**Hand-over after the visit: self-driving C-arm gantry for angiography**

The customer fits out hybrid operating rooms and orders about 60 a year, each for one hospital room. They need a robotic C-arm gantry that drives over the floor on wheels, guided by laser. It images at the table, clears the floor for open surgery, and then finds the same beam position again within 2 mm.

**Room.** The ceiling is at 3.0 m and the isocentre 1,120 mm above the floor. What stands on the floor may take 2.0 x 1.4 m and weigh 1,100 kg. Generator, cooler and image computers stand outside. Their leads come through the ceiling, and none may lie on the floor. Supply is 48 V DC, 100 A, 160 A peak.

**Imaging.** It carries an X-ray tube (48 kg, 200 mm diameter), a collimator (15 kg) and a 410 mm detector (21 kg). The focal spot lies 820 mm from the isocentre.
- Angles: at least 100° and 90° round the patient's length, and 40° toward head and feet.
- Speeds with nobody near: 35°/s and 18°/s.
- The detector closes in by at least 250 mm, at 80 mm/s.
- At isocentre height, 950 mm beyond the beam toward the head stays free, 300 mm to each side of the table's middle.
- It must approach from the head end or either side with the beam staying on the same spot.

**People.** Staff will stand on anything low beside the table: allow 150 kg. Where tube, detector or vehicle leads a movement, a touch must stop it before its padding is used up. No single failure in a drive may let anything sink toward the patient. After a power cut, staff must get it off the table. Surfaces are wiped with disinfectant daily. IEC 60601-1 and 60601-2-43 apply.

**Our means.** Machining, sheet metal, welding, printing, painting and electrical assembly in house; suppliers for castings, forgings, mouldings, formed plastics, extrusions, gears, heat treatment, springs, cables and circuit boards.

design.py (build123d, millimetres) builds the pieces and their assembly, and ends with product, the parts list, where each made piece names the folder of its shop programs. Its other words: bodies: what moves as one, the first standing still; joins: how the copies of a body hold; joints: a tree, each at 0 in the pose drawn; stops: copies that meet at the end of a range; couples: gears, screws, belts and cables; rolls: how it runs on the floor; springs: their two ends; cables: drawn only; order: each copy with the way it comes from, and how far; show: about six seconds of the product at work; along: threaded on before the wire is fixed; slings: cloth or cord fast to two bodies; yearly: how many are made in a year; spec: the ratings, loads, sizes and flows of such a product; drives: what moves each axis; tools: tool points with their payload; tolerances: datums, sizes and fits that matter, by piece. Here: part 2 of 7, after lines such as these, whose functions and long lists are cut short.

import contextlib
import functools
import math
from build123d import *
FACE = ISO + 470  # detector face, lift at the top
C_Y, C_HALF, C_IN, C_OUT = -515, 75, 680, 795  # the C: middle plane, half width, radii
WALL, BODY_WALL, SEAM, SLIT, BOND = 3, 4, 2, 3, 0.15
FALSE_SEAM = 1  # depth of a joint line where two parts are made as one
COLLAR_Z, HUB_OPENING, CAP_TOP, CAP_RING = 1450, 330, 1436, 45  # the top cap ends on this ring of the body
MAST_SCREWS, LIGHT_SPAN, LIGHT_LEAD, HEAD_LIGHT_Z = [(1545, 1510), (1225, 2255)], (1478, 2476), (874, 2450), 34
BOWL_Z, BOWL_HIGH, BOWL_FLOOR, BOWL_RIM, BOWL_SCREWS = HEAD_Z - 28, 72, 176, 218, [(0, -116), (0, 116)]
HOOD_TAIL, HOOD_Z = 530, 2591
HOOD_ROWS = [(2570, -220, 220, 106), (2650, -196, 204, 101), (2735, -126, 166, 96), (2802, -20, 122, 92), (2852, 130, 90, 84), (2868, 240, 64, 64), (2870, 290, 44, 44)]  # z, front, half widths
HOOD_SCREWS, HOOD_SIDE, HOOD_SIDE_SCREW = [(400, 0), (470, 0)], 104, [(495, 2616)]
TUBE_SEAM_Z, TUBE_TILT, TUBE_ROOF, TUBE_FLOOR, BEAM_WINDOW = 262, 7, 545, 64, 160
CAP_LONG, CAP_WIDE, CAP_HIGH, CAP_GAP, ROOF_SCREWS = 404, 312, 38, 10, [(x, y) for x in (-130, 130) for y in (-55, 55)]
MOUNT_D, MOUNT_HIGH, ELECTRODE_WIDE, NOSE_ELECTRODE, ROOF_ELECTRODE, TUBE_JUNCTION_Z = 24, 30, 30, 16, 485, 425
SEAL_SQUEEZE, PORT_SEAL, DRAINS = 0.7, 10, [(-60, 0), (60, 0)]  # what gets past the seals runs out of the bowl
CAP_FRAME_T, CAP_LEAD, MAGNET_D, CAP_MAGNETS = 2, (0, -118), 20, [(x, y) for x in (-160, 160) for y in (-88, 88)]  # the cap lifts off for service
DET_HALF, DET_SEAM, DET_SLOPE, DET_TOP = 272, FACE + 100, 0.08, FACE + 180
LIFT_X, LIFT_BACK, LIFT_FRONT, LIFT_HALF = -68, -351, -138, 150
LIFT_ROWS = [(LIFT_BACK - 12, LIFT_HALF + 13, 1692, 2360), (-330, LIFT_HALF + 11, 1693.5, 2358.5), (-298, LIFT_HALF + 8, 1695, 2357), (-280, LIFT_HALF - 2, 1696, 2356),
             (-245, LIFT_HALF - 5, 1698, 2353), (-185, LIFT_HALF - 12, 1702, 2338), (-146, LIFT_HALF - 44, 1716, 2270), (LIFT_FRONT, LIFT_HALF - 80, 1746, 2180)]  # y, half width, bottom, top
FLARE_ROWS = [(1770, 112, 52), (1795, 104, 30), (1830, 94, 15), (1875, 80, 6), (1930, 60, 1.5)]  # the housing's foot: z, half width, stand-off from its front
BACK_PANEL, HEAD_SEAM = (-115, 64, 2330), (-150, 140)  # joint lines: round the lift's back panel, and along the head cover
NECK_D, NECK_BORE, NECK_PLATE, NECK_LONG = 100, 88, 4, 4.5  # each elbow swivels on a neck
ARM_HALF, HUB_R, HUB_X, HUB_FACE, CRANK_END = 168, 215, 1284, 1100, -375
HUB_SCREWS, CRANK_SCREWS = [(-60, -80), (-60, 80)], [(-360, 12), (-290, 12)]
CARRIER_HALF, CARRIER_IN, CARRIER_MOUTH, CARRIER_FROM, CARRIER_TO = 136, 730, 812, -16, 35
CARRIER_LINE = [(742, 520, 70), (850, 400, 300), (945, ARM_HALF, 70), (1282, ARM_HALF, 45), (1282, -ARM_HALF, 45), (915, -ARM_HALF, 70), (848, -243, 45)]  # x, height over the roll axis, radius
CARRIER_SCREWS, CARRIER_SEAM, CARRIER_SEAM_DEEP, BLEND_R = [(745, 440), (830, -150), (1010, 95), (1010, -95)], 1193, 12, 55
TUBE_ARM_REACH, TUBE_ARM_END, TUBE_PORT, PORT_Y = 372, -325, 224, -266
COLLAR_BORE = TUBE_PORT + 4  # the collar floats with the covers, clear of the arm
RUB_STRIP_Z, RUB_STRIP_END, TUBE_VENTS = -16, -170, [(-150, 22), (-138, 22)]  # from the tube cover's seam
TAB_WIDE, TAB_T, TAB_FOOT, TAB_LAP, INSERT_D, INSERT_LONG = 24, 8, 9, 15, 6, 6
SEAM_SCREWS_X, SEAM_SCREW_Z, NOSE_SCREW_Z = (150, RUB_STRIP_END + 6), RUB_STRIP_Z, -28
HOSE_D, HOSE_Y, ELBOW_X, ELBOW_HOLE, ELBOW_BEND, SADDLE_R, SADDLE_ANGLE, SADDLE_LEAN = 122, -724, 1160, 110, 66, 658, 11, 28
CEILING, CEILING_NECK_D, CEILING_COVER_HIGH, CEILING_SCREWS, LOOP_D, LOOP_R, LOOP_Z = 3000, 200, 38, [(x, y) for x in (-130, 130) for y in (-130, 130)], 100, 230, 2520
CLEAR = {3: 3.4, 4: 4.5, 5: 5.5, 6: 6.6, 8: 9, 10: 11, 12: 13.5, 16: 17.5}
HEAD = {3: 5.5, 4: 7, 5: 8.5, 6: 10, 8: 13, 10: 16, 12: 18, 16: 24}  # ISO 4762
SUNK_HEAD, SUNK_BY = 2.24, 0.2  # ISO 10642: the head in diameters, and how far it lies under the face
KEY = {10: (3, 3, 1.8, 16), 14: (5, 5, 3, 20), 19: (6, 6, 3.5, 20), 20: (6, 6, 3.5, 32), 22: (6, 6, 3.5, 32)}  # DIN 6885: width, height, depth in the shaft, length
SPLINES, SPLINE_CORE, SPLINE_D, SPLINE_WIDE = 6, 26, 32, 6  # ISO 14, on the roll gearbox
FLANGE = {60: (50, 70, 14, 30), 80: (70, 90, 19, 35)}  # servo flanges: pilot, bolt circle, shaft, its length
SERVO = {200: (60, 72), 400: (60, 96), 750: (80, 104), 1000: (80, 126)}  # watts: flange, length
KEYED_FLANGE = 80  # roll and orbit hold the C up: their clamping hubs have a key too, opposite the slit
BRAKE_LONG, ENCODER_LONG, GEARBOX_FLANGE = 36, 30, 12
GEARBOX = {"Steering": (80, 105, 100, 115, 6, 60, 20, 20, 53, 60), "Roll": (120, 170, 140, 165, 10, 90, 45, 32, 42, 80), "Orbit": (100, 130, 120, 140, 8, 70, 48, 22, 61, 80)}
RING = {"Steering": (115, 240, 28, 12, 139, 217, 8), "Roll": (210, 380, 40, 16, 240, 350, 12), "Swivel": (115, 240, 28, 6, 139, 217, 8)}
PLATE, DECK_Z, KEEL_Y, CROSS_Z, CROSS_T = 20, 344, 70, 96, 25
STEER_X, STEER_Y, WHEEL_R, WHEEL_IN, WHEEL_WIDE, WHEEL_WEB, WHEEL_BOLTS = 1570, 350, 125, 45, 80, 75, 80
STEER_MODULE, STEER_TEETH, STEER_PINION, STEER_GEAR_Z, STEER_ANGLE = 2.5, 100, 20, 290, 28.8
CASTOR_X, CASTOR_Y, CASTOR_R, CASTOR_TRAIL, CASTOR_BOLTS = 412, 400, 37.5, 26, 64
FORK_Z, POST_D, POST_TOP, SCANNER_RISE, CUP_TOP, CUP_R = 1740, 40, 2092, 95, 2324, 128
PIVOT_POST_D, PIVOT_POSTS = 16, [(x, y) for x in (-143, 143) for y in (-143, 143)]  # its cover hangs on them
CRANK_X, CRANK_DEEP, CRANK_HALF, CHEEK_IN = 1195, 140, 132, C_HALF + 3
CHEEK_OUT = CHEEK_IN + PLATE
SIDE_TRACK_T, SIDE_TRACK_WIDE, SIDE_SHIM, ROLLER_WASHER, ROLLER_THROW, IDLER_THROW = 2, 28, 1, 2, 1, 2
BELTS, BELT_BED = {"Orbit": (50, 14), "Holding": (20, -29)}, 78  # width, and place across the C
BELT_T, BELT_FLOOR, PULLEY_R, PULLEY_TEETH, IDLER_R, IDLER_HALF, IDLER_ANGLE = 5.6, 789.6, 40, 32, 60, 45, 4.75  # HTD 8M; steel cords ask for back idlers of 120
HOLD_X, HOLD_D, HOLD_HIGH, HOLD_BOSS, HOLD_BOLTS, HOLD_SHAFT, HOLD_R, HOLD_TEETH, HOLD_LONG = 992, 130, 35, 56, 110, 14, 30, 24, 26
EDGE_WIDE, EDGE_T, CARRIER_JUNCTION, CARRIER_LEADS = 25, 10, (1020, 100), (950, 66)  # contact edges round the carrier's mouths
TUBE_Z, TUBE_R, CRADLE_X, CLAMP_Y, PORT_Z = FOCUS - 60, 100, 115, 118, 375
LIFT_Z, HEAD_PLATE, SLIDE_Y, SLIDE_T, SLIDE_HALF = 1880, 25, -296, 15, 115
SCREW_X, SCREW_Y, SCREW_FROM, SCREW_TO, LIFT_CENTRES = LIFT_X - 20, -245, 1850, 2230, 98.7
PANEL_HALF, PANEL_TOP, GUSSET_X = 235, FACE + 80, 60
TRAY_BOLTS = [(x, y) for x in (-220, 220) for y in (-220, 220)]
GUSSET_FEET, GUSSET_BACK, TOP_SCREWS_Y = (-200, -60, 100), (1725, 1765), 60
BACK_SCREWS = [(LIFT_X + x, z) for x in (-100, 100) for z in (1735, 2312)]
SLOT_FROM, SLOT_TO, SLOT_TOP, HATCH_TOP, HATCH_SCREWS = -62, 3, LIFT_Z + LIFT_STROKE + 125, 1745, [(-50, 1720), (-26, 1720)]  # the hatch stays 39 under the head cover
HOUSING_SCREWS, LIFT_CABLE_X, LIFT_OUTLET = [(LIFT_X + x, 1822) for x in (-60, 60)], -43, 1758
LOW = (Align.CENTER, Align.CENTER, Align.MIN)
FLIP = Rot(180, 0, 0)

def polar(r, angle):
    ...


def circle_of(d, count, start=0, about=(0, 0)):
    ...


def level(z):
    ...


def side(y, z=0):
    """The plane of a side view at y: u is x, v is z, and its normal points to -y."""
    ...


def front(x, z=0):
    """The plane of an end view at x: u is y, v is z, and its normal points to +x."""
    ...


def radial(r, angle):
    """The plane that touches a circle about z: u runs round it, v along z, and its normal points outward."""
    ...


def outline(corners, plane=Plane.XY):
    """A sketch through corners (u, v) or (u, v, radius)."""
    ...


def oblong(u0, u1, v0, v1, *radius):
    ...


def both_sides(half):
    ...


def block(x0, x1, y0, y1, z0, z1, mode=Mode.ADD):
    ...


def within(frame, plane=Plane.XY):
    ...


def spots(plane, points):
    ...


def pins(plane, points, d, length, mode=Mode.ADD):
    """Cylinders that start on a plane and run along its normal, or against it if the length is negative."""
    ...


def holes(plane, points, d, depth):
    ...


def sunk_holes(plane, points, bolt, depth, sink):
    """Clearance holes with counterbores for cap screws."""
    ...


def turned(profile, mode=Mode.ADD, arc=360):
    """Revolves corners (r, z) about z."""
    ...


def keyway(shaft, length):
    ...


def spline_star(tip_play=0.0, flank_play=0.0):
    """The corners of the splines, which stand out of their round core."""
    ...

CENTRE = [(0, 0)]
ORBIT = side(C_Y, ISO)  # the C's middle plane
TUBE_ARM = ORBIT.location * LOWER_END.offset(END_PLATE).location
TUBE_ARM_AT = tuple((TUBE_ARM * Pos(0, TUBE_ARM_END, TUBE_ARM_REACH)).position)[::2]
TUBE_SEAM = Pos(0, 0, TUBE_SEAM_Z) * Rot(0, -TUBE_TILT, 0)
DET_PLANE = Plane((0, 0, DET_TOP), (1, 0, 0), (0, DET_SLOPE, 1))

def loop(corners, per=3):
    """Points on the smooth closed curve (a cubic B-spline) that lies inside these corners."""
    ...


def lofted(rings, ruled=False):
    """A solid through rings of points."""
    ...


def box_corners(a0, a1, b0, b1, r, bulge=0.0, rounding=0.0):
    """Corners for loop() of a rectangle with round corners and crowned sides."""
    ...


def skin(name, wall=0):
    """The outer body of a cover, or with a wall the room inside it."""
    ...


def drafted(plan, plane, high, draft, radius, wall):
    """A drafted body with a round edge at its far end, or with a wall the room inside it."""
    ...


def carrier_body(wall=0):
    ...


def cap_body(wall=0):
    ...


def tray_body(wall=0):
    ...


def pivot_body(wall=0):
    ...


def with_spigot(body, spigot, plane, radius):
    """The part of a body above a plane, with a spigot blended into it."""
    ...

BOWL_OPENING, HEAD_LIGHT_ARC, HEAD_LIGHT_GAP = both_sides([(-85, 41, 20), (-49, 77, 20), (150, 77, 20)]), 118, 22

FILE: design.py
def make_head_light():
    on_cone = lambda z, proud=BOND: (BOWL_FLOOR + (BOWL_RIM - 2 - BOWL_FLOOR) * z / 56 + proud, z)
    with BuildPart() as part:
        turned([on_cone(20), (*on_cone(18, 9), 4), (*on_cone(43, 9), 4), on_cone(50)], arc=HEAD_LIGHT_ARC)
        for angle, way in ((0, 1), (HEAD_LIGHT_ARC, -1)):  # round ends
            with BuildSketch(radial(BOWL_FLOOR - 10, angle)):
                with Locations((way * 6, HEAD_LIGHT_Z)):
                    Rectangle(22, 50)
                with Locations((way * 18, HEAD_LIGHT_Z)):
                    Circle(17, mode=Mode.SUBTRACT)
            extrude(amount=70, mode=Mode.SUBTRACT)
    return part.part


def make_hood():
    with BuildPart() as part:
        add(skin("hood"))
        block(-300, HOOD_TAIL, -300, 300, HOOD_Z, CEILING, Mode.INTERSECT)
        add(skin("hood", WALL), mode=Mode.SUBTRACT)
        holes(level(HOOD_ROWS[-1][0] + 2), HOOD_SCREWS, CLEAR[6], -10)
        holes(side(HOOD_SIDE + 2), HOOD_SIDE_SCREW, CLEAR[6], 2 * HOOD_SIDE + 4)
    return part.part


def make_pivot_cover():
    with BuildPart() as part:
        add(pivot_body())
        block(-300, HOOD_TAIL, -300, 300, 0, 400, Mode.INTERSECT)
        add(pivot_body(WALL), mode=Mode.SUBTRACT)
        holes(level(200), HOOD_SCREWS + PIVOT_POSTS, CLEAR[6], 200)
        holes(level(200), CENTRE, LOOP_D + 6, 200)
        block(-300, 0, -SLIT / 2, SLIT / 2, -1, 400, Mode.SUBTRACT)  # it is sprung open here to go round the loop
    return part.part


def ceiling_body(wall=0):
    return drafted(outline(oblong(-294, 294, -294, 294, 96)), level(-14), CEILING_COVER_HIGH + 14, 35, 16, wall)


def make_ceiling_cover():
    """One half."""
    with BuildPart() as part:
        add(ceiling_body())
        block(-400, 400, SEAM / 2, 400, 0, 100, Mode.INTERSECT)
        add(ceiling_body(WALL), mode=Mode.SUBTRACT)
        holes(level(0), CENTRE, CEILING_NECK_D + 4, 100)
        holes(level(0), CEILING_SCREWS, CLEAR[6], 100)
    return part.part


def make_hood_floor():
    with BuildPart() as part:
        extrude(outline(both_sides([(BOWL_RIM + 4, 125, 4), (150, 125, 4), (150, 168, 4), (230, 139), (300, 122), (400, 107), (HOOD_TAIL, 99, 4)])), WALL)
        holes(level(0), HOOD_SCREWS, CLEAR[6], WALL)
    return part.part


def make_hub_cover():
    with BuildPart() as part:
        add(skin("hub"))
        block(1000, HUB_X, CRANK_END, 300, -300, 300, Mode.INTERSECT)
        add(skin("hub", WALL), mode=Mode.SUBTRACT)
        holes(front(HUB_FACE - 2), HUB_SCREWS, CLEAR[6], 10)
    return part.part


def make_crank_blend():
    """It rounds the corner between the crank and the carrier."""
    with BuildPart() as part:
        loft([outline(both_sides([(HUB_FACE - 2 - BLEND_R + x, 155, 34), (HUB_FACE + 60, 166)]), side(CRANK_END - 3 + BLEND_R - y)) for x, y in (polar(BLEND_R, a) for a in range(0, 81, 16))])
        extrude(part.faces().sort_by(Axis.Y)[0], 1.3)
        add(skin("hub", -BOND), mode=Mode.SUBTRACT)
    return part.part


def make_crank_back():
    """One half: the two come off across the hub, and free the body covers."""
    with BuildPart() as part:
        pins(level(0), CENTRE, 2 * HUB_R - 16, WALL)
        block(CRANK_END, 0, 5 - ARM_HALF, ARM_HALF - 5, 0, WALL)
        holes(level(0), CENTRE, HUB_OPENING + 2 * BODY_WALL + 8, WALL)
        holes(level(0), CRANK_SCREWS, CLEAR[6], WALL)
        block(-400, 400, 0.25, 400, 0, WALL, Mode.INTERSECT)
    return part.part


def mouth_walls(s):
    """Planes amid the contact edges on both end walls of the inner (-1) or outer (1) cover: u is the radius, and v runs from the seam."""
    for angle, corner, way in ((CARRIER_FROM, CARRIER_LINE[-1], -1), (CARRIER_TO, CARRIER_LINE[0], 1)):
        start = Vector(*polar(680, angle))
        along = (Vector(*corner[:2]) - start).normalized()
        out, lean = Vector(0, 0, way).cross(along), math.tan(math.radians(2))
        yield Plane(start - along * 680 + out * (EDGE_T / 2 + BOND - 14 * lean), along, along.cross(Vector(0, 0, s) - out * lean))


EDGE_LEAD = (CARRIER_MOUTH + EDGE_WIDE / 2, CHEEK_OUT + 3)


def make_mouth_edge():
    """A finger that the belt clamp or an end stop carries to the carrier meets it first."""
    back, flank = CARRIER_MOUTH + EDGE_WIDE, CHEEK_IN + 2
    with BuildPart() as part:
        extrude(outline([(CARRIER_MOUTH, SEAM / 2), (back, SEAM / 2), (back, flank + EDGE_WIDE, 10), (CARRIER_IN, flank + EDGE_WIDE, 10), (CARRIER_IN, flank), (CARRIER_MOUTH, flank)]), EDGE_T / 2, both=True)
    return part.part


@functools.cache
def carrier_shell():
    with BuildPart() as part:
        add(carrier_body())
        block(0, 1400, -400, 700, SEAM / 2, 200, Mode.INTERSECT)
        add(carrier_body(WALL), mode=Mode.SUBTRACT)
        holes(level(0), CENTRE, 2 * CARRIER_MOUTH, CHEEK_IN + 2)  # the C passes through both ends
        holes(level(CARRIER_HALF), CARRIER_SCREWS, CLEAR[6], -WALL)
        for wall in mouth_walls(1):
            holes(wall.offset(-EDGE_T), [EDGE_LEAD], CLEAR[4], 2 * EDGE_T)
    return part.part


ELBOW_SCREWS = [polar(72, a) for a in (0, 175, 212)]
CRANK_WINDOW = oblong(CRANK_X - 78, CRANK_X + 74, -CRANK_HALF - 5, CRANK_HALF + 5, 12)


def make_outer_carrier_cover():
    with BuildPart() as part:
        add(carrier_shell())
        holes(level(CARRIER_HALF), [(ELBOW_X, 0)], ELBOW_HOLE, -WALL)
        block(CARRIER_SEAM - SLIT / 2, CARRIER_SEAM + SLIT / 2, -ARM_HALF, 0, CARRIER_HALF - CARRIER_SEAM_DEEP, CARRIER_HALF, Mode.SUBTRACT)
        holes(level(CARRIER_HALF), [(ELBOW_X + x, y) for x, y in ELBOW_SCREWS], CLEAR[6], -WALL)
    return part.part


def make_inner_carrier_cover():
    with BuildPart() as part:
        mirror(carrier_shell(), Plane.XY)
        extrude(outline(CRANK_WINDOW, level(-CARRIER_HALF - 1)), 30, mode=Mode.SUBTRACT)
    return part.part


def port_spigot(upper, wall=0):
    """The rim round the tube arm: a round one below the seam, an arch above it."""
    r, (x, _, z) = TUBE_PORT / 2 + WALL - wall, (TUBE_SEAM.inverse() * Pos(TUBE_ARM_AT[0], 0, TUBE_ARM_AT[1])).position
    with BuildPart() as part:
        if upper:
            extrude(outline([(x - r - 3, -10), (x + r + 3, -10), (x + r - 4, z + r, r - 6), (x - r + 4, z + r, r - 6)], side(PORT_Y - 10)), -100)
        else:
            pins(side(PORT_Y - 10), [(x, z)], 2 * r, -100)
    return part.part


def tube_body(upper, wall=0):
    """The seam is its z = 0."""
    half = TUBE_SEAM.inverse() * skin("tube upper" if upper else "tube lower", wall)
    return with_spigot(half, port_spigot(upper, wall), (Plane.XY if upper else Plane.YX).offset(-8), 3 + wall)


def make_upper_tube_cover():
    with BuildPart() as part:
        add(tube_body(True))
        block(-500, 500, PORT_Y, 400, SEAM / 2, 400, Mode.INTERSECT)
        add(tube_body(True, WALL), mode=Mode.SUBTRACT)
        holes(side(300), TUBE_VENTS, CLEAR[6], 100)
        with Locations(TUBE_SEAM.inverse()):
            holes(level(TUBE_ROOF + 2), CENTRE, BEAM_WINDOW, -10)
            holes(level(TUBE_ROOF + 2), ROOF_SCREWS + [CAP_LEAD], CLEAR[6], -10)
            holes(level(TUBE_ROOF + 2), CAP_MAGNETS, MAGNET_D + 0.2, -10)
    return part.part


def on_lower_cover(x, z, way):
    """The plane that touches the lower tube cover where a line from its middle comes out: u runs along the seam, v toward it."""
    at, out = (TUBE_SEAM.inverse() * skin("tube lower")).find_intersection_points(Axis((x, 0, z), way))[-1]
    return Plane(at, Vector(0, 0, 1).cross(out), out)


FLOOR_SCREWS = [(x, y) for x in (-CRADLE_X, CRADLE_X) for y in (-50, 50)]
SEAM_TABS = {"Side": [on_lower_cover(x, SEAM_SCREW_Z, (0, s, 0)) for x in SEAM_SCREWS_X for s in (-1, 1)],
             "Nose": [on_lower_cover(0, NOSE_SCREW_Z, (-1, 0, 0))], "Tail": [on_lower_cover(0, SEAM_SCREW_Z, (1, 0, 0))]}
SEAM_SCREWS = [wall for walls in SEAM_TABS.values() for wall in walls]


@functools.cache
def make_lower_tube_cover():
    with BuildPart() as part:
        add(tube_body(False))
        block(-500, 500, PORT_Y, 400, -400, -SEAM / 2, Mode.INTERSECT)
        add(tube_body(False, WALL), mode=Mode.SUBTRACT)
        for wall in SEAM_SCREWS:
            holes(wall.offset(1), CENTRE, CLEAR[6], -WALL - 2)
        with Locations(TUBE_SEAM.inverse()):
            holes(level(TUBE_FLOOR - 2), FLOOR_SCREWS + DRAINS, CLEAR[6], 10)
    return part.part


def make_tube_seam_seal():
    """Foam tape on the lower cover's edge, from port to port. The upper cover squeezes it by a quarter."""
    rim = make_lower_tube_cover().faces().filter_by(Plane.XY).sort_by(Axis.Z)[-1]
    with BuildPart() as part:
        extrude(rim, SEAM + SEAL_SQUEEZE, dir=(0, 0, 1))
    return part.part


def make_seam_tab(kind):
    """Its lap is bonded inside the upper cover. Its foot holds a heat-set insert, to which the lower cover is screwed."""
    wall = SEAM_TABS[kind][0]
    plan = outline(oblong(-TAB_WIDE / 2, TAB_WIDE / 2, -TAB_T, WALL + TAB_T), Plane((wall.origin.X, wall.origin.Y, 0), wall.x_dir))
    with BuildPart() as part:
        for half, reach in (("tube upper", TAB_LAP), ("tube lower", wall.origin.Z - TAB_FOOT)):
            extrude(plan, reach)
            add(TUBE_SEAM.inverse() * skin(half, WALL + BOND), mode=Mode.INTERSECT)
        holes(wall, CENTRE, INSERT_D, -2 * TAB_T)
    return wall.to_local_coords(part.part)


def make_port_seal():
    """A hollow profile round the tube arm, which lets the covers give."""
    with BuildPart() as part:
        for upper in (True, False):
            with BuildPart():
                add(port_spigot(upper, WALL - SEAL_SQUEEZE))
                block(-200, 200, PORT_Y + 1, PORT_Y + 1 + PORT_SEAL, 0, 200 if upper else -200, Mode.INTERSECT)
        add(TUBE_SEAM.inverse() * TUBE_ARM * skin("tube arm", -BOND), mode=Mode.SUBTRACT)
    return part.part


def make_tube_electrode(plane):
    """A band inside the upper cover, open at the port."""
    with BuildPart() as part:
        extrude(outline([(-500, -400), (-170, -400), (-170, -100), (130, -100), (130, -400), (500, -400), (500, 400), (-500, 400)], plane), ELECTRODE_WIDE)
        add(skin("tube upper", WALL + BOND), mode=Mode.INTERSECT)
        add(skin("tube upper", WALL + BOND + 1), mode=Mode.SUBTRACT)
    return part.part


def make_contact_mount():
    r = MOUNT_D / 2
    with BuildPart() as part:
        turned([(0, -8), (2.5, -8), (2.5, 0), (r, 0), (r, 10), (r - 4, 13), (r - 1, 17), (r - 4, 21), (r - 2, 24), (r - 2, MOUNT_HIGH), (0, MOUNT_HIGH)])
        holes(level(MOUNT_HIGH), CENTRE, 5, -10)
    return part.part


def make_tube_rub_strip():
    with BuildPart() as part:
        block(-500, RUB_STRIP_END, -400, 400, RUB_STRIP_Z - 4, RUB_STRIP_Z + 4)
        add(TUBE_SEAM.inverse() * skin("tube lower", -2 - BOND), mode=Mode.INTERSECT)
        add(TUBE_SEAM.inverse() * skin("tube lower", -BOND), mode=Mode.SUBTRACT)
    return part.part


def make_tube_collar():
    with BuildPart() as part:
        with Locations(*spots(side(-190), [TUBE_ARM_AT])):
            Cone(158, 134, 82, align=LOW)
        fillet(part.edges().filter_by(GeomType.CIRCLE).sort_by(Axis.Y)[0], 14)
        with BuildSketch(side(-190)):
            with Locations(Pos(*TUBE_ARM_AT) * Rot(0, 0, TUBE_TILT) * Pos(0, -50)):
                SlotCenterToCenter(100, COLLAR_BORE, rotation=90)
        extrude(amount=90, mode=Mode.SUBTRACT)
        with Locations(TUBE_SEAM):
            block(-500, 500, -400, 400, 2 * SEAM, 400, Mode.INTERSECT)
        add(skin("tube upper", -BOND), mode=Mode.SUBTRACT)
        add(TUBE_SEAM * Pos(0, 9) * port_spigot(True, -4), mode=Mode.SUBTRACT)
    return part.part


def make_collimator_cap():
    with BuildPart() as part:
        add(cap_body())
        block(-300, 300, -300, 300, 0, 100, Mode.INTERSECT)
        add(cap_body(WALL), mode=Mode.SUBTRACT)
    return part.part


def make_cap_cushion():
    with BuildPart() as part:
        with BuildSketch():
            RectangleRounded(CAP_LONG, CAP_WIDE, 55)
            RectangleRounded(CAP_LONG - 50, CAP_WIDE - 50, 30, mode=Mode.SUBTRACT)
        extrude(amount=CAP_GAP)
    return part.part


def make_cap_frame():
    """It carries mat and cap. The heads of the roof's screws locate it, and four magnets hold it."""
    with BuildPart() as part:
        with BuildSketch():
            RectangleRounded(CAP_LONG, CAP_WIDE, 55)
            RectangleRounded(230, CAP_WIDE - 50, 30, mode=Mode.SUBTRACT)
        extrude(amount=CAP_FRAME_T)
        holes(level(0), ROOF_SCREWS, 10.5, CAP_FRAME_T)
    return part.part


DET_NOTCH = [(LIFT_X - LIFT_HALF - 2, -330), (LIFT_X + LIFT_HALF + 2, -330), (LIFT_X + LIFT_HALF - 2, LIFT_FRONT + 3, 60), (LIFT_X - LIFT_HALF + 2, LIFT_FRONT + 3, 60)]
TOP_SCREWS = [(LIFT_X + s * GUSSET_X, TOP_SCREWS_Y) for s in (-1, 1)]


def make_detector_cover():
    with BuildPart() as part:
        add(skin("detector"))
        block(-400, 400, -400, 400, DET_SEAM + SEAM, 2000, Mode.INTERSECT)
        add(skin("detector", WALL), mode=Mode.SUBTRACT)
        extrude(outline(DET_NOTCH, level(FACE)), 300, mode=Mode.SUBTRACT)
        holes(DET_PLANE.offset(2), TOP_SCREWS, CLEAR[6], -10)
    return part.part


STRIP_Z, BUTTON_Z, STRIP_SIDES, BUTTON_SIDES = 60, 26, (0, 90, 180, 270), (0, 180, 270)
TRAY_LEADS = [*((a, STRIP_Z) for a in STRIP_SIDES), *((a, BUTTON_Z) for a in BUTTON_SIDES), (90, DET_SEAM - FACE - 15)]
MAT_HALF, MAT_T, MAT_LEAD, JUNCTION_AT, JUNCTION_SCREWS = 257, 10, (247, 40), (187, 0), [(0, -72), (0, 72)]


def make_detector_tray():
    with BuildPart() as part:
        add(tray_body())
        block(-400, 400, -400, 400, 0, 200, Mode.INTERSECT)
        add(tray_body(WALL), mode=Mode.SUBTRACT)
        holes(level(50), TRAY_BOLTS, CLEAR[6], 100)
        holes(level(50), [MAT_LEAD], CLEAR[4], 100)
        for a, z in TRAY_LEADS:
            holes(radial(DET_HALF + 2, a), [(0, z)], CLEAR[4], -14)
    return part.part


def make_face_mat():
    """It covers the face that comes toward the patient, and stands 7 proud of the screw heads."""
    with BuildPart() as part:
        extrude(outline(oblong(-MAT_HALF, MAT_HALF, -MAT_HALF, MAT_HALF, 26), level(DET_SEAM - FACE)), MAT_T)
        fillet(part.faces().sort_by(Axis.Z)[-1].edges(), 6)
        holes(level(DET_SEAM - FACE), TRAY_BOLTS, 12, MAT_T)
    return part.part


def make_sensor_junction():
    with BuildPart() as part:
        extrude(outline(oblong(-15, 15, -78, 78, 4)), 4)
        extrude(outline(oblong(-15, 15, -65, 65, 4)), 20)
        holes(level(0), JUNCTION_SCREWS, CLEAR[4], 4)
    return part.part


def make_detector_bumper():
    with BuildPart() as part:
        extrude(outline(oblong(-DET_HALF - 9, DET_HALF + 9, -DET_HALF - 9, DET_HALF + 9, 48), level(DET_SEAM - FACE - 22)), 20)
        fillet(part.edges().filter_by(Axis.Z, reverse=True), 7)
        add(tray_body(-BOND), mode=Mode.SUBTRACT)
    return part.part


def make_detector_button():
    with BuildPart() as part:
        with BuildSketch():
            Ellipse(36, 22)
        extrude(amount=3)
        with BuildSketch(level(3)):
            Ellipse(29, 16)
            Rectangle(4, 40, mode=Mode.SUBTRACT)
        extrude(amount=3)
    return part.part


def make_touch_strip():
    with BuildPart() as part:
        with BuildSketch():
            SlotOverall(450, 12)
        extrude(amount=5)
    return part.part


GUSSET_SLOTS = [oblong(LIFT_X + x - 11, LIFT_X + x + 11, 1660, 1790, 10.5) for x in (-GUSSET_X, GUSSET_X)]
GUSSET_HEEL = -224


def make_lift_housing():
    with BuildPart() as part:
        add(skin("lift"))
        block(-400, 400, LIFT_BACK + 0.5, 0, 1600, 2400, Mode.INTERSECT)
        add(skin("lift", WALL), mode=Mode.SUBTRACT)
        for slot in GUSSET_SLOTS:
            extrude(outline(slot, side(LIFT_FRONT + 2)), 220, mode=Mode.SUBTRACT)
        holes(side(LIFT_FRONT + 2), HOUSING_SCREWS, CLEAR[6], 10)
        holes(side(LIFT_FRONT + 2), [(LIFT_X + 3, LIFT_OUTLET)], 24, 20)
    return part.part


def make_lift_blend():
    """It runs the lift's housing out into the detector's cover."""
    with BuildPart() as part:
        add(lofted([loop([(LIFT_X + x, LIFT_FRONT + y, z) for x, y in box_corners(-half, half, -70, out, 34)], 2) for z, half, out in FLARE_ROWS]))
        split(bisect_by=DET_PLANE.offset(BOND))
        add(skin("lift", -0.5), mode=Mode.SUBTRACT)
        holes(side(LIFT_FRONT + 5), HOUSING_SCREWS, 13, 10)  # room for the screws' heads
    return part.part


def back_panel_seam():
    left, right, top = BACK_PANEL
    return [(left, LIFT_ROWS[0][2] - SLIT), (left, top), (right, top), (right, LIFT_ROWS[0][2] - SLIT)]


def make_lift_back():
    _, half, bottom, top = LIFT_ROWS[0]
    with BuildPart() as part:
        extrude(outline(oblong(LIFT_X - half, LIFT_X + half, bottom, top, 34)), WALL)
        extrude(outline(oblong(SLOT_FROM, SLOT_TO, bottom - 20, SLOT_TOP)), WALL, mode=Mode.SUBTRACT)
        holes(level(0), BACK_SCREWS, CLEAR[6], WALL)
        with BuildSketch(level(WALL)):
            for a, b in zip(back_panel_seam(), back_panel_seam()[1:]):
                SlotCenterPoint((Vector(a) + Vector(b)) / 2, b, SLIT)
        extrude(amount=-FALSE_SEAM, mode=Mode.SUBTRACT)
    return part.part


def make_lift_hatch():
    with BuildPart() as part:
        extrude(outline(oblong(SLOT_FROM + 1, SLOT_TO - 1, LIFT_ROWS[0][2], HATCH_TOP, 3)), WALL)
        holes(level(0), HATCH_SCREWS, CLEAR[6], WALL)
    return part.part


def make_lift_bellows(foot, top):
    """One shuts the slot over the head plate, and one the slot under it. Each folds to 48 as the other is drawn out."""
    folds, face = 26, LIFT_BACK - WALL
    pleats = [(face + 14 * (k % 2), foot + 2 + (top - foot - 4) * k / folds) for k in range(folds + 1)]
    deep = min(1.5 * 14 * folds / (top - foot), 5)
    with BuildPart() as part:
        extrude(outline(pleats + [(y + deep, z) for y, z in pleats[::-1]], front(SLOT_FROM + 1)), SLOT_TO - SLOT_FROM - 2)
        for z in (foot, top - 2):
            block(SLOT_FROM + 1, SLOT_TO - 1, face, face + 16, z, z + 2)
    return part.part


HEAD_COVER_SCREWS, HEAD_COVER_HIGH, HEAD_DRAFT = [(-HEAD_PLATE / 2, y) for y in (-550, -410)], 182, 2.6
HEAD_COVER = Pos(64, 0, LIFT_Z + 80) * Rot(0, HEAD_DRAFT - 90, 0)  # its top wall lies level
HEAD_FLANK = within(Pos(0, C_Y - C_HALF - 12) * Rot(-HEAD_DRAFT, 0, 0), side(0))


def head_body(wall=0):
    return drafted(outline(oblong(-HEAD_COVER_HIGH, 0, C_Y - C_HALF - 12, LIFT_BACK + 40, 26)), level(0), 216, HEAD_DRAFT, 14, wall)


def make_head_cover():
    with BuildPart() as part:
        add(head_body())
        block(-300, 100, -700, LIFT_BACK - 9, 14, 300, Mode.INTERSECT)
        add(head_body(WALL), mode=Mode.SUBTRACT)
        with BuildSketch(HEAD_FLANK):
            SlotCenterPoint((HEAD_SEAM[0], HEAD_SEAM[1] / 2), HEAD_SEAM, SLIT)
        extrude(amount=FALSE_SEAM, both=True, mode=Mode.SUBTRACT)
        with Locations(HEAD_COVER.inverse()):
            holes(level(LIFT_Z + 81), HEAD_COVER_SCREWS, CLEAR[6], -6)
    return part.part


LIP_Y, LIP_Z = C_Y - C_HALF - 18, LIFT_Z + 88 - HEAD_COVER_HIGH


def lip_body(proud, low, high, radius):
    with BuildPart() as part:
        extrude(outline(oblong(-215 - proud, -100, LIP_Y - proud, LIP_Y + 183 + proud, 35 + proud), level(LIP_Z + low)), high - low)
        fillet(part.edges().filter_by(Axis.Z, reverse=True), radius)
    return part.part


def make_head_lip():
    """It guards the C's end."""
    with BuildPart() as part:
        add(lip_body(0, 0, 34, 12))
        extrude(outline(oblong(-208, -120, LIP_Y + 20, LIP_Y + 170, 28), level(LIP_Z + 5)), 24, mode=Mode.SUBTRACT)
        add(HEAD_COVER * head_body(-BOND), mode=Mode.SUBTRACT)
    return part.part


def make_head_bumper():
    with BuildPart() as part:
        add(lip_body(8, 2, 22, 8))
        block(-300, -160, -700, -300, LIP_Z, LIP_Z + 30, Mode.INTERSECT)
        add(lip_body(BOND, -BOND, 34 + BOND, 12 + BOND), mode=Mode.SUBTRACT)
    return part.part


def elbow_pipe(d, before, after):
    """A pipe that comes along z, and turns at the origin toward y."""
    with BuildPart() as part:
        with BuildSketch(level(-ELBOW_BEND)):
            Circle(d / 2)
        revolve(axis=Axis((0, ELBOW_BEND, -ELBOW_BEND), (-1, 0, 0)), revolution_arc=90)
        pins(level(-before), CENTRE, d, before - ELBOW_BEND)
        pins(Plane((0, ELBOW_BEND, 0), (1, 0, 0), (0, 1, 0)), CENTRE, d, after - ELBOW_BEND)
    return part.part


ELBOW_OUT, ARM_CUFF, C_CUFF, CUFF_DEEP, CUFF_BOSS, SADDLE_TOP = C_Y - HOSE_Y, 122, 165, 30, HOSE_D / 2 + 5, 100
SADDLE_ELBOW = Pos(SADDLE_R, 0, ELBOW_OUT) * Rot(0, 0, -SADDLE_LEAN - SADDLE_ANGLE)
SADDLE_SCREWS = [(a, w) for a in (-6.2, 6.2) for w in (-34, 34)]


def swivel_elbow(seat, cuff):
    """An elbow whose neck turns in a plate, with a step for the ring that keeps it there."""
    foot, r, inside = seat - ELBOW_OUT, NECK_D / 2, HOSE_D / 2 + 1
    step = foot - NECK_LONG
    with BuildPart() as part:
        add(elbow_pipe(HOSE_D + 6, -foot, cuff))
        pins(level(CUFF_BOSS), [(0, cuff - CUFF_DEEP / 2)], 13, -5)
        add(elbow_pipe(HOSE_D - 2, -foot, cuff), mode=Mode.SUBTRACT)
        holes(level(CUFF_BOSS), [(0, cuff - CUFF_DEEP / 2)], 3.2, -10)  # a screw pinches the hose
        turned([(inside, foot + 2.8), (inside, foot), (r, foot), (r, step), (r - 1.5, step), (r - 1.5, step - 6), (NECK_BORE / 2, step - 6, 2), (NECK_BORE / 2, foot + 2.8, 2)])
    return part.part


def make_elbow_ring():
    with BuildPart() as part:
        turned(oblong(NECK_D / 2 - 1.4, NECK_D / 2 + 4, 0, 5))
    return part.part


def make_arm_elbow():
    return swivel_elbow(CARRIER_HALF + NECK_PLATE, ARM_CUFF)


def make_elbow_flange():
    with BuildPart() as part:
        pins(level(0), CENTRE, 160, NECK_PLATE)
        holes(level(0), CENTRE, NECK_D + 0.6, NECK_PLATE)
        holes(level(0), ELBOW_SCREWS, CLEAR[5], NECK_PLATE)
    return part.part


def make_saddle():
    with BuildPart() as part:
        with BuildPart(mode=Mode.PRIVATE) as strap:
            turned(oblong(C_IN - 5, C_IN + 40, -C_HALF - 2.5, C_HALF + 2.5, 4), arc=14.6)
        add(strap.part, rotation=(0, 0, -7.3))
        with BuildPart() as duct:
            pins(level(-62), [(SADDLE_R, 0)], HOSE_D + 6, 62 + SADDLE_TOP)
            fillet(duct.faces().sort_by(Axis.Z)[0].edges(), 24)
        holes(level(SADDLE_TOP), [(SADDLE_R, 0)], NECK_D + 0.6, -NECK_PLATE)
        holes(level(-44), [(SADDLE_R, 0)], HOSE_D - 8, 44 + SADDLE_TOP - NECK_PLATE)
        block(SADDLE_R, C_OUT, -NECK_D / 2 - 5, NECK_D / 2 + 5, 52, 70, Mode.SUBTRACT)  # the elbow's ring goes in here
        turned(oblong(C_IN, C_OUT, -C_HALF - 0.4, C_HALF + 0.4), Mode.SUBTRACT)
        for a, w in SADDLE_SCREWS:
            holes(radial(C_IN + 1, a), [(0, w)], CLEAR[5], -8)
            holes(radial(C_IN - 4, a), [(0, w)], 11, -8)
    return part.part


def make_saddle_elbow():
    return swivel_elbow(SADDLE_TOP, C_CUFF)


ARM_ELBOW = ORBIT.location * Pos(ELBOW_X, 0, ELBOW_OUT)
C_ELBOW = ORBIT.location * Rot(0, 0, SADDLE_ANGLE) * SADDLE_ELBOW


def hose_line():
    ends = [(ARM_ELBOW, ARM_CUFF), (C_ELBOW, C_CUFF)]
    (a, b), (d, c) = ([(place * Pos(0, cuff + k)).position for k in (0, reach)] for (place, cuff), reach in zip(ends, (330, 270)))
    return Edge.make_bezier(a, b, c, d)


def make_hose():
    line, ribs = hose_line(), 44
    stations = [(line @ 0 - (line % 0) * CUFF_DEEP, line % 0, 0), *((line @ (k / ribs / 2), line % (k / ribs / 2), k % 2) for k in range(2 * ribs + 1)), (line @ 1 + (line % 1) * CUFF_DEEP, line % 1, 0)]
    tube = lambda r, rib: Solid.make_loft([Wire.make_circle(r + rib * up, Plane(at, (0, 1, 0), way)) for at, way, up in stations if rib or not up], True)
    with BuildPart() as part:
        add(tube(HOSE_D / 2 - 1.15, 5))
        add(tube(HOSE_D / 2 - 2.8, 0), mode=Mode.SUBTRACT)
    return part.part


POST_SCREWS, SCANNER_FEET, LID_SCREWS = circle_of(30, 4, 45), [(x, y) for x in (-35, 35) for y in (-68, 68)], [(-48, -48), (48, 48)]


def cup_body(wall=0):
    top = CUP_TOP - POST_TOP + 14
    with BuildPart() as part:
        turned([(0, 0), (52, 0, 14), (CUP_R - 8, 105, 220), (CUP_R + 1, top), (0, top)])
        if wall:
            offset(amount=-wall)
    return part.part


def make_scanner_cup():
    """One half."""
    with BuildPart() as part:
        add(cup_body())
        block(-200, 200, SEAM / 2, 200, -1, CUP_TOP - POST_TOP - 0.5, Mode.INTERSECT)
        add(cup_body(WALL), mode=Mode.SUBTRACT)
        holes(level(0), CENTRE, 15, WALL)
        holes(level(0), POST_SCREWS, 8.2, WALL)  # steel sleeves carry the scanner's standoffs
    return part.part


def make_scanner_lid():
    with BuildPart() as part:
        pins(level(0), CENTRE, 2 * CUP_R, WALL)
        holes(level(0), CENTRE, 108, WALL)
        holes(level(0), LID_SCREWS, CLEAR[5], WALL)
    return part.part


# ---------------------------------------------------------------- standard parts
def socket(top, d):
    with BuildSketch(level(top)) as hexagon:
        RegularPolygon(0.4 * d, 6, major_radius=False)
    return hexagon.sketch


def make_cap_screw(d, length):
    with BuildPart() as part:
        turned([(0, -length), (d / 2, -length), (d / 2, 0), (HEAD[d] / 2, 0), (HEAD[d] / 2, d), (0, d)])
        extrude(socket(d, d), -d / 2, mode=Mode.SUBTRACT)
    return part.part


def make_countersunk_screw(d, length):
    r = SUNK_HEAD * d / 2
    with BuildPart() as part:
        turned([(0, -length), (d / 2, -length), (d / 2, d / 2 - r), (r, 0), (0, 0)])
        extrude(socket(0, 0.75 * d), -0.4 * d, mode=Mode.SUBTRACT)
    return part.part


def make_cover_screw(length):
    with BuildPart() as part:  # ISO 7380 M5
        turned([(0, -length), (2.5, -length), (2.5, 0), (4.75, 0), (4.75, 0.6), (3.6, 2), (2.2, 2.75), (0, 2.75)])
        extrude(socket(2.75, 3.75), -2, mode=Mode.SUBTRACT)
    return part.part


def make_tab_insert():
    with BuildPart() as part:  # brass heat-set insert M5 x 6
        turned(oblong(2.5, INSERT_D / 2, -INSERT_LONG, 0))
    return part.part


def make_cuff_screw():
    with BuildPart() as part:  # tapping screw 4.2 x 6.5
        turned([(0, -6.5), (1, -6.5), (2.1, -4.5), (2.1, 0), (4, 0), (4, 3, 1.5), (0, 3)])
        extrude(socket(3, 3.75), -2, mode=Mode.SUBTRACT)
    return part.part


def make_set_screw():
    with BuildPart() as part:  # ISO 4026 M4x4
        turned([(0, -4), (1.25, -4), (2, -3.25), (2, 0), (0, 0)])
        extrude(socket(0, 2.5), -1.5, mode=Mode.SUBTRACT)
    return part.part


def stud(length, d):
    """A standoff's stud; the scanner's also pass the cup's floor."""
    return d + 2 + WALL * (length == SCANNER_RISE)


def make_standoff(length, d=5):
    with BuildPart() as part:
        extrude(socket(0, 2.5 * d), length)
        pins(level(0), CENTRE, d, -stud(length, d))
        holes(level(length), CENTRE, d, -2 * d)
    return part.part


def make_washer(bore, outside, thick):
    with BuildPart() as part:
        turned(oblong(bore / 2, outside / 2, 0, thick))
    return part.part


def make_nut(d, flats, high):
    with BuildPart() as part:
        extrude(socket(0, flats / 0.8), high)
        holes(level(0), CENTRE, d, high)
    return part.part


CLINCH = {4: (7.9, 5.4), 5: (8.7, 6.4)}  # body, shank


def make_clinch_nut(d):
    body, shank = CLINCH[d]
    with BuildPart() as part:
        turned([(d / 2, -0.9), (shank / 2, -0.9), (shank / 2, 0), (body / 2, 0), (body / 2, 2), (d / 2, 2)])
    return part.part


def make_earth_stud():
    with BuildPart() as part:
        pins(level(-8), CENTRE, 6, 24)
        for z in (0, 6):
            extrude(socket(z, 12.5), 5)
        pins(level(5), CENTRE, 12, 1)  # ring lug
    return part.part


def make_dowel(length, d=8):
    with BuildPart() as part:
        pins(level(0), CENTRE, d, length)
        chamfer(part.edges().filter_by(GeomType.CIRCLE), 0.6)
    return part.part


def make_diamond_pin(length):
    """Past its seat it bears on two narrow lands across x, 0.06 under size: along x its hole may be 0.15 out."""
    with BuildPart() as part:
        add(make_dowel(length))
        with BuildSketch(mode=Mode.PRIVATE) as head:
            Circle(3.97)
            Polygon((2.8, 0), (0, 5.4), (-2.8, 0), (0, -5.4), mode=Mode.INTERSECT)
        with BuildSketch(level(12)):
            Circle(6)
            add(head.sketch, mode=Mode.SUBTRACT)
        extrude(amount=length, mode=Mode.SUBTRACT)
    return part.part


def make_grommet():
    with BuildPart() as part:
        turned([(3.5, -1.5), (6, -1.5), (7, 0), (6, 0), (6, 6), (8.5, 6), (8.5, 7.5), (3.5, 7.5)])
    return part.part

def make_ceiling_gland():
    r = LOOP_D / 2
    with BuildPart() as part:
        turned([(0, 0), (90, 0), (90, -10, 6), (r + 6, -10), (r + 6, -30), (r, -30), (r, -10), (0, -10)])
    return part.part


def make_key(shaft):
    wide, high, _, long = KEY[shaft]
    with BuildPart() as part:
        with BuildSketch(front(0, long / 2)):
            SlotOverall(long, wide, rotation=90)
        extrude(amount=high)
    return part.part


def key_seat(shaft, z):
    return Pos(shaft / 2 - KEY[shaft][2], 0, z)


def make_buffer(d, high):
    with BuildPart() as part:
        turned([(0, -10), (3, -10), (3, 0), (d / 2, 0), (d / 2, high, 3), (0, high)])
    return part.part


SWITCH_HOLES, SWITCH_NOSE = [(-11, -5), (11, 5)], 12


def make_limit_switch():
    with BuildPart() as part:
        extrude(outline(oblong(-14, 14, -8, 8, 2)), 10)
        pins(side(0, 5), CENTRE, 4, SWITCH_NOSE)
        holes(level(0), SWITCH_HOLES, 3.2, 10)
    return part.part


def make_read_head():
    with BuildPart() as part:
        extrude(outline(oblong(-18, 18, -20, 9, 2)), 14)
        holes(level(0), SWITCH_HOLES, 3.2, 14)
    return part.part


# ---------------------------------------------------------------- servos, gearboxes and slewing rings
def servo_outline(size, plane):
    with BuildSketch(plane) as flat:
        RectangleRounded(size, size, 6)
        with Locations(*circle_of(FLANGE[size][1] + 14, 4, 45)):
            Circle(13, mode=Mode.SUBTRACT)
    return flat.sketch


def make_servo_stator(watts):
    size, long = SERVO[watts]
    pilot, bolts, shaft, _ = FLANGE[size]
    with BuildPart() as part:
        extrude(outline(oblong(-size / 2, size / 2, -size / 2, size / 2, 6)), -8)
        extrude(servo_outline(size, level(-8)), 8 - long)
        pins(level(0), CENTRE, pilot, 3)
        block(size / 2, size / 2 + 14, -10, 10, 4 - long, 26 - long)  # keyed socket for power, brake and encoder
        turned([(0, 3), (shaft / 2 + 0.03, 3), (shaft / 2 + 0.03, -13.9), (0.3 * size + 0.5, -13.9), (0.3 * size + 0.5, 11.9 - long), (shaft / 2 + 0.03, 11.9 - long), (shaft / 2 + 0.03, -long), (0, -long)], Mode.SUBTRACT)
        holes(level(0), circle_of(bolts, 4, 45), CLEAR[5], -8)
    return part.part


def make_servo_rotor(watts):
    size, long = SERVO[watts]
    _, _, shaft, out = FLANGE[size]
    with BuildPart() as part:
        pins(level(out), CENTRE, shaft, -out - long - BRAKE_LONG - 10)
        pins(level(-14), CENTRE, 0.6 * size, 26 - long)
        add(key_seat(shaft, out - 22) * make_key(shaft), mode=Mode.SUBTRACT)
    return part.part


def make_servo_brake(watts):
    size, long = SERVO[watts]
    with BuildPart() as part:
        extrude(servo_outline(size, level(-long)), -BRAKE_LONG)
        holes(level(-long), CENTRE, FLANGE[size][2] + 1, -BRAKE_LONG)
    return part.part


def make_servo_encoder(watts):
    size, long = SERVO[watts]
    top, r = -long - BRAKE_LONG, FLANGE[size][2] / 2 + 0.5
    with BuildPart() as part:
        turned([(r, top), (size / 2 - 3, top), (size / 2 - 3, top - ENCODER_LONG, 4), (0, top - ENCODER_LONG), (0, top - 12), (r, top - 12)])
    return part.part


def hub_screw(size):
    return [(FLANGE[size][2] / 2 + 4.5, 13)]


def motor_seat(plane, size):
    """The pilot, tapped holes and coupling room for a servo, on a face whose normal points into the gearbox."""
    pilot, bolts, shaft, out = FLANGE[size]
    holes(plane, CENTRE, pilot, 4)
    holes(plane, CENTRE, shaft + 22.06, out + 4.1)
    holes(within(plane.location, side(0)), hub_screw(size), 9, 90)
    holes(plane, circle_of(bolts, 4, 45), 5, 12)


def make_gearbox_case(kind):
    body, long, flange, bolts, bolt, nose, nose_long, shaft, _, size = GEARBOX[kind]
    with BuildPart() as part:
        extrude(outline(oblong(-flange / 2, flange / 2, -flange / 2, flange / 2, 8)), -GEARBOX_FLANGE)
        turned([(0, -long), (body / 2, -long), (body / 2, 0), (nose / 2, 0), (nose / 2, nose_long - 1), (nose / 2 - 1, nose_long), (0, nose_long)])
        holes(level(0), circle_of(bolts, 4, 45), CLEAR[bolt], -GEARBOX_FLANGE)
        holes(level(nose_long), CENTRE, shaft + 8.06, -nose_long - 15)
        holes(level(-14.9), CENTRE, body - 19, -35.2)  # room of the planet carrier
        holes(level(-long), CENTRE, 12.06, long - 40)
        motor_seat(level(-long), size)
    return part.part


def end_thread(shaft):
    return 10 if shaft > 30 else 6


def make_gearbox_output(kind):
    body, _, _, _, _, _, nose_long, shaft, out, _ = GEARBOX[kind]
    with BuildPart() as part:
        pins(level(-15), CENTRE, body - 20, -35)
        pins(level(-15), CENTRE, shaft + 8, nose_long + 16)
        if shaft in KEY:
            pins(level(nose_long + 1), CENTRE, shaft - 0.02, out)
            add(key_seat(shaft, nose_long + 6) * make_key(shaft), mode=Mode.SUBTRACT)
        else:
            pins(level(nose_long + 1), CENTRE, SPLINE_CORE - 0.02, out)
            extrude(outline(spline_star(), level(nose_long + 1)), out)
        holes(level(nose_long + 1 + out), CENTRE, end_thread(shaft), -20)
    return part.part


def sun_shaft(size, reach):
    """A gearbox's input: the clamping hub for the servo's shaft and the sun pinion, from the servo's flange."""
    _, _, shaft, out = FLANGE[size]
    with BuildPart() as part:
        turned([(shaft / 2, 6), (shaft / 2 + 11, 6), (shaft / 2 + 11, out + 4), (6, out + 4), (6, reach), (0, reach), (0, out + 1), (shaft / 2, out + 1)])
        block(0, shaft + 11, -0.6, 0.6, 0, out - 4, Mode.SUBTRACT)
        sunk_holes(side(-20), hub_screw(size), 4, -20, 17)
        holes(side(0), hub_screw(size), 4, -20)
        if size == KEYED_FLANGE:
            with Locations(Rot(0, 0, 180)):
                keyway(shaft, out + 1)
    return part.part


def make_gearbox_input(kind):
    return sun_shaft(GEARBOX[kind][-1], GEARBOX[kind][1] - 50.5)


TRACTION_Z = STEER_GEAR_Z + 6


def make_wheel_gearbox_case():
    bore, _, _, count, inner, _, bolt = RING["Steering"]
    with BuildPart() as part:
        turned([(0, WHEEL_R), (37, WHEEL_R), (37, STEER_GEAR_Z - 16), (85, STEER_GEAR_Z - 16), (85, STEER_GEAR_Z), (50, STEER_GEAR_Z), (50, TRACTION_Z), (0, TRACTION_Z)])
        pins(side(WHEEL_IN - 5, WHEEL_R), CENTRE, 150, 90)
        holes(side(WHEEL_IN, WHEEL_R), CENTRE, 50.06, 85.1)
        holes(side(-14.9, WHEEL_R), CENTRE, 121, 15.2)  # room of the bevel wheel
        holes(level(TRACTION_Z), CENTRE, 12.06, WHEEL_R - TRACTION_Z)
        holes(level(STEER_GEAR_Z), circle_of(inner, count), bolt, -16)
        motor_seat(within(Pos(0, 0, TRACTION_Z) * FLIP), 60)
    return part.part


def make_wheel_gearbox_input():
    return sun_shaft(60, TRACTION_Z - WHEEL_R - 25.5)


def make_wheel_gearbox_output():
    with BuildPart() as part:
        pins(side(WHEEL_IN), CENTRE, 50, 85)
        pins(side(-15), CENTRE, 120, 15)
        pins(side(WHEEL_WEB), CENTRE, 110, WHEEL_WEB - WHEEL_IN)
        pins(side(WHEEL_WEB), CENTRE, 50, -8)
        holes(side(WHEEL_WEB), circle_of(WHEEL_BOLTS, 5), 10, 20)
    return part.part


def make_drive_wheel():
    web = WHEEL_WEB - WHEEL_IN
    with BuildPart() as part:
        turned([(25, web), (88, web), (92, 0), (WHEEL_R, 0, 8), (WHEEL_R, WHEEL_WIDE, 8), (92, WHEEL_WIDE), (88, web + 15), (25, web + 15)])
        holes(level(web), circle_of(WHEEL_BOLTS, 5), CLEAR[10], 15)
    return part.part


CASTOR_HOLES = oblong(-CASTOR_BOLTS / 2, CASTOR_BOLTS / 2, -CASTOR_BOLTS / 2, CASTOR_BOLTS / 2)


def castor_race(play=0.0):
    return [(0, CROSS_Z - 10), (14 + play, CROSS_Z - 10), (14 + play, CROSS_Z - 13 + play), (27 + play, CROSS_Z - 13 + play), (27 + play, CROSS_Z - 17 - play), (0, CROSS_Z - 17 - play)]


def make_castor_plate():
    with BuildPart() as part:
        extrude(outline(oblong(-42, 42, -42, 42, 9), level(CROSS_Z)), -10)
        turned(castor_race())
        holes(level(CROSS_Z), CASTOR_HOLES, 8, -10)
    return part.part


def make_castor_fork():
    with BuildPart() as part:
        pins(level(CROSS_Z - 10.5), CENTRE, 68, -8.5)
        for y in (-27, 32):
            extrude(outline([(-30, CROSS_Z - 14), (-CASTOR_TRAIL - 14, CASTOR_R - 12, 8), (-CASTOR_TRAIL + 10, CASTOR_R - 12, 8), (20, CROSS_Z - 14)], side(y)), 5)
        pins(side(32), [(-CASTOR_TRAIL, CASTOR_R)], 15, 64)
        turned(castor_race(0.04), Mode.SUBTRACT)
    return part.part


def make_castor_wheel():
    with BuildPart() as part:
        turned([(7.53, -26.9), (14, -26.9), (14, -25), (CASTOR_R, -25, 4), (CASTOR_R, 25, 4), (14, 25), (14, 26.9), (7.53, 26.9)])
    return part.part


def race(kind, play):
    """The row of rollers, drawn as one ridge on the inner ring."""
    bore, outside, wide = RING[kind][:3]
    r, h = (bore + outside) / 4 + play, wide / 4
    return [(r, wide / 2 - h), (r + h, wide / 2), (r, wide / 2 + h)]


def make_outer_ring(kind):
    _, outside, wide, count, _, bolts, bolt = RING[kind]
    row = race(kind, 0.06)
    with BuildPart() as part:
        turned([(outside / 2, wide - 1), (outside / 2, 1), (outside / 2 - 1, 0), (row[0][0], 0), *row, (row[0][0], wide), (outside / 2 - 1, wide)])
        sunk_holes(level(wide), circle_of(bolts, count), bolt, -wide, bolt + 1)
    return part.part


def make_inner_ring(kind):
    bore, _, wide, count, bolts, _, bolt = RING[kind]
    row = race(kind, 0)
    with BuildPart() as part:
        turned([(bore / 2, wide - 1), (bore / 2, 1), (bore / 2 + 1, 0), (row[0][0], 0), *row, (row[0][0], wide), (bore / 2 + 1, wide)])
        if kind == "Steering":
            sunk_holes(level(0), circle_of(bolts, count), bolt, wide, bolt + 1)
        else:
            holes(level(0), circle_of(bolts, count), bolt, wide)
    return part.part


# ---------------------------------------------------------------- rollers, belts, rails and screw
def make_load_roller():
    with BuildPart() as part:  # the stud's shoulder is z = 0; turning the eccentric collar takes up the play to the track
        turned([(0, 21.6), (16, 21.6), (16, 20.8), (19, 20.8), (20, 19.8), (20, 1.8), (19, 0.8), (16, 0.8), (16, 0), (9, 0), (9, -36.4), (0, -36.4)])
        pins(level(0), [(0, ROLLER_THROW)], 21.98, -16)
        extrude(socket(-36.4, 8), 6, mode=Mode.SUBTRACT)
    return part.part


def make_side_roller():
    with BuildPart() as part:
        turned([(0, -23), (5, -23), (5, 0), (8.5, 0), (8.5, 1), (11, 1), (11, 13), (0, 13)])
        extrude(socket(13, 5), -4, mode=Mode.SUBTRACT)
    return part.part


def make_idler_hub():
    end, race = IDLER_HALF, IDLER_HALF - 10
    with BuildPart() as part:
        turned([(10, -end), (15, -end), (15, -race), (26, -race), (26, race), (15, race), (15, end), (10, end)])
    return part.part


def make_idler_roller():
    end, race = IDLER_HALF - 2, IDLER_HALF - 9.95
    with BuildPart() as part:
        turned([(15.5, -end), (IDLER_R, -end), (IDLER_R, end), (15.5, end), (15.5, race), (26.03, race), (26.03, -race), (15.5, -race)])
    return part.part


def toothed_pulley(r, teeth, groove, wide, long, bore):
    rim = (long - wide) / 2
    with BuildPart() as part:
        with BuildSketch():
            Circle(r)
            with PolarLocations(r - groove / 6, teeth):
                Circle(groove / 2, mode=Mode.SUBTRACT)
        extrude(amount=long)
        pins(level(0), CENTRE, 2 * r + 6, rim)
        pins(level(long), CENTRE, 2 * r + 6, -rim)
        holes(level(0), CENTRE, bore, long)
        if bore in KEY:
            keyway(bore, long)
    return part.part


def make_orbit_pulley():
    return toothed_pulley(PULLEY_R, PULLEY_TEETH, 5, BELTS["Orbit"][0] + 4, GEARBOX["Orbit"][8] + 1, 22)


def make_holding_pulley():
    with BuildPart() as part:
        add(toothed_pulley(HOLD_R, HOLD_TEETH, 5, BELTS["Holding"][0] + 2, HOLD_LONG, HOLD_SHAFT))
        holes(front(0, HOLD_LONG / 2), CENTRE, 4, HOLD_R)
    return part.part


def holding_rotor(play=0.0):
    """The shaft with its friction disc. The cheek's face is z = 0."""
    journal, disc, top = 10 + play, 44 + play, HOLD_HIGH + 1
    return [(0, -25 - play), (journal, -25 - play), (journal, 18 - play), (disc, 18 - play), (disc, 22 + play), (journal, 22 + play), (journal, top), (0, top)]


def make_holding_brake():
    with BuildPart() as part:
        pins(level(0), CENTRE, HOLD_D, HOLD_HIGH)
        pins(level(0), CENTRE, HOLD_BOSS, -40)  # rear bearing and encoder
        with Locations(Rot(0, 0, 45)):
            block(0, HOLD_D / 2 + 10, -8, 8, 18, 32)  # keyed socket
        turned(holding_rotor(0.05), Mode.SUBTRACT)
        holes(level(0), circle_of(HOLD_BOLTS, 4, 45), 8, 14)
    return part.part


def make_holding_shaft():
    with BuildPart() as part:
        turned(holding_rotor())
        pins(level(HOLD_HIGH + 1), CENTRE, HOLD_SHAFT - 0.02, HOLD_LONG)
        add(key_seat(HOLD_SHAFT, HOLD_HIGH + 4) * make_key(HOLD_SHAFT), mode=Mode.SUBTRACT)
    return part.part


LIFT_PULLEYS = {20: (15.3, 14), 40: (31.3, 10)}  # HTD 5M: teeth, tip radius, bore


def make_lift_pulley(teeth):
    r, bore = LIFT_PULLEYS[teeth]
    with BuildPart() as part:
        add(toothed_pulley(r, teeth, 3, 16, 20, bore))
        holes(front(0, 10), CENTRE, 4, r)
    return part.part


def make_lift_belt():
    (small, _), (large, _) = LIFT_PULLEYS.values()
    a = math.degrees(math.acos((large - small) / LIFT_CENTRES))
    with BuildPart() as part:  # drawn without its teeth
        for back, mode in ((1.6, Mode.ADD), (0, Mode.SUBTRACT)):
            with BuildSketch():
                with BuildLine():
                    one = CenterArc((0, 0), large + back, a, 360 - 2 * a)
                    two = CenterArc((LIFT_CENTRES, 0), small + back, -a, 2 * a)
                    Line(one @ 1, two @ 0)
                    Line(two @ 1, one @ 0)
                make_face()
            extrude(amount=7.5, both=True, mode=mode)
    return part.part
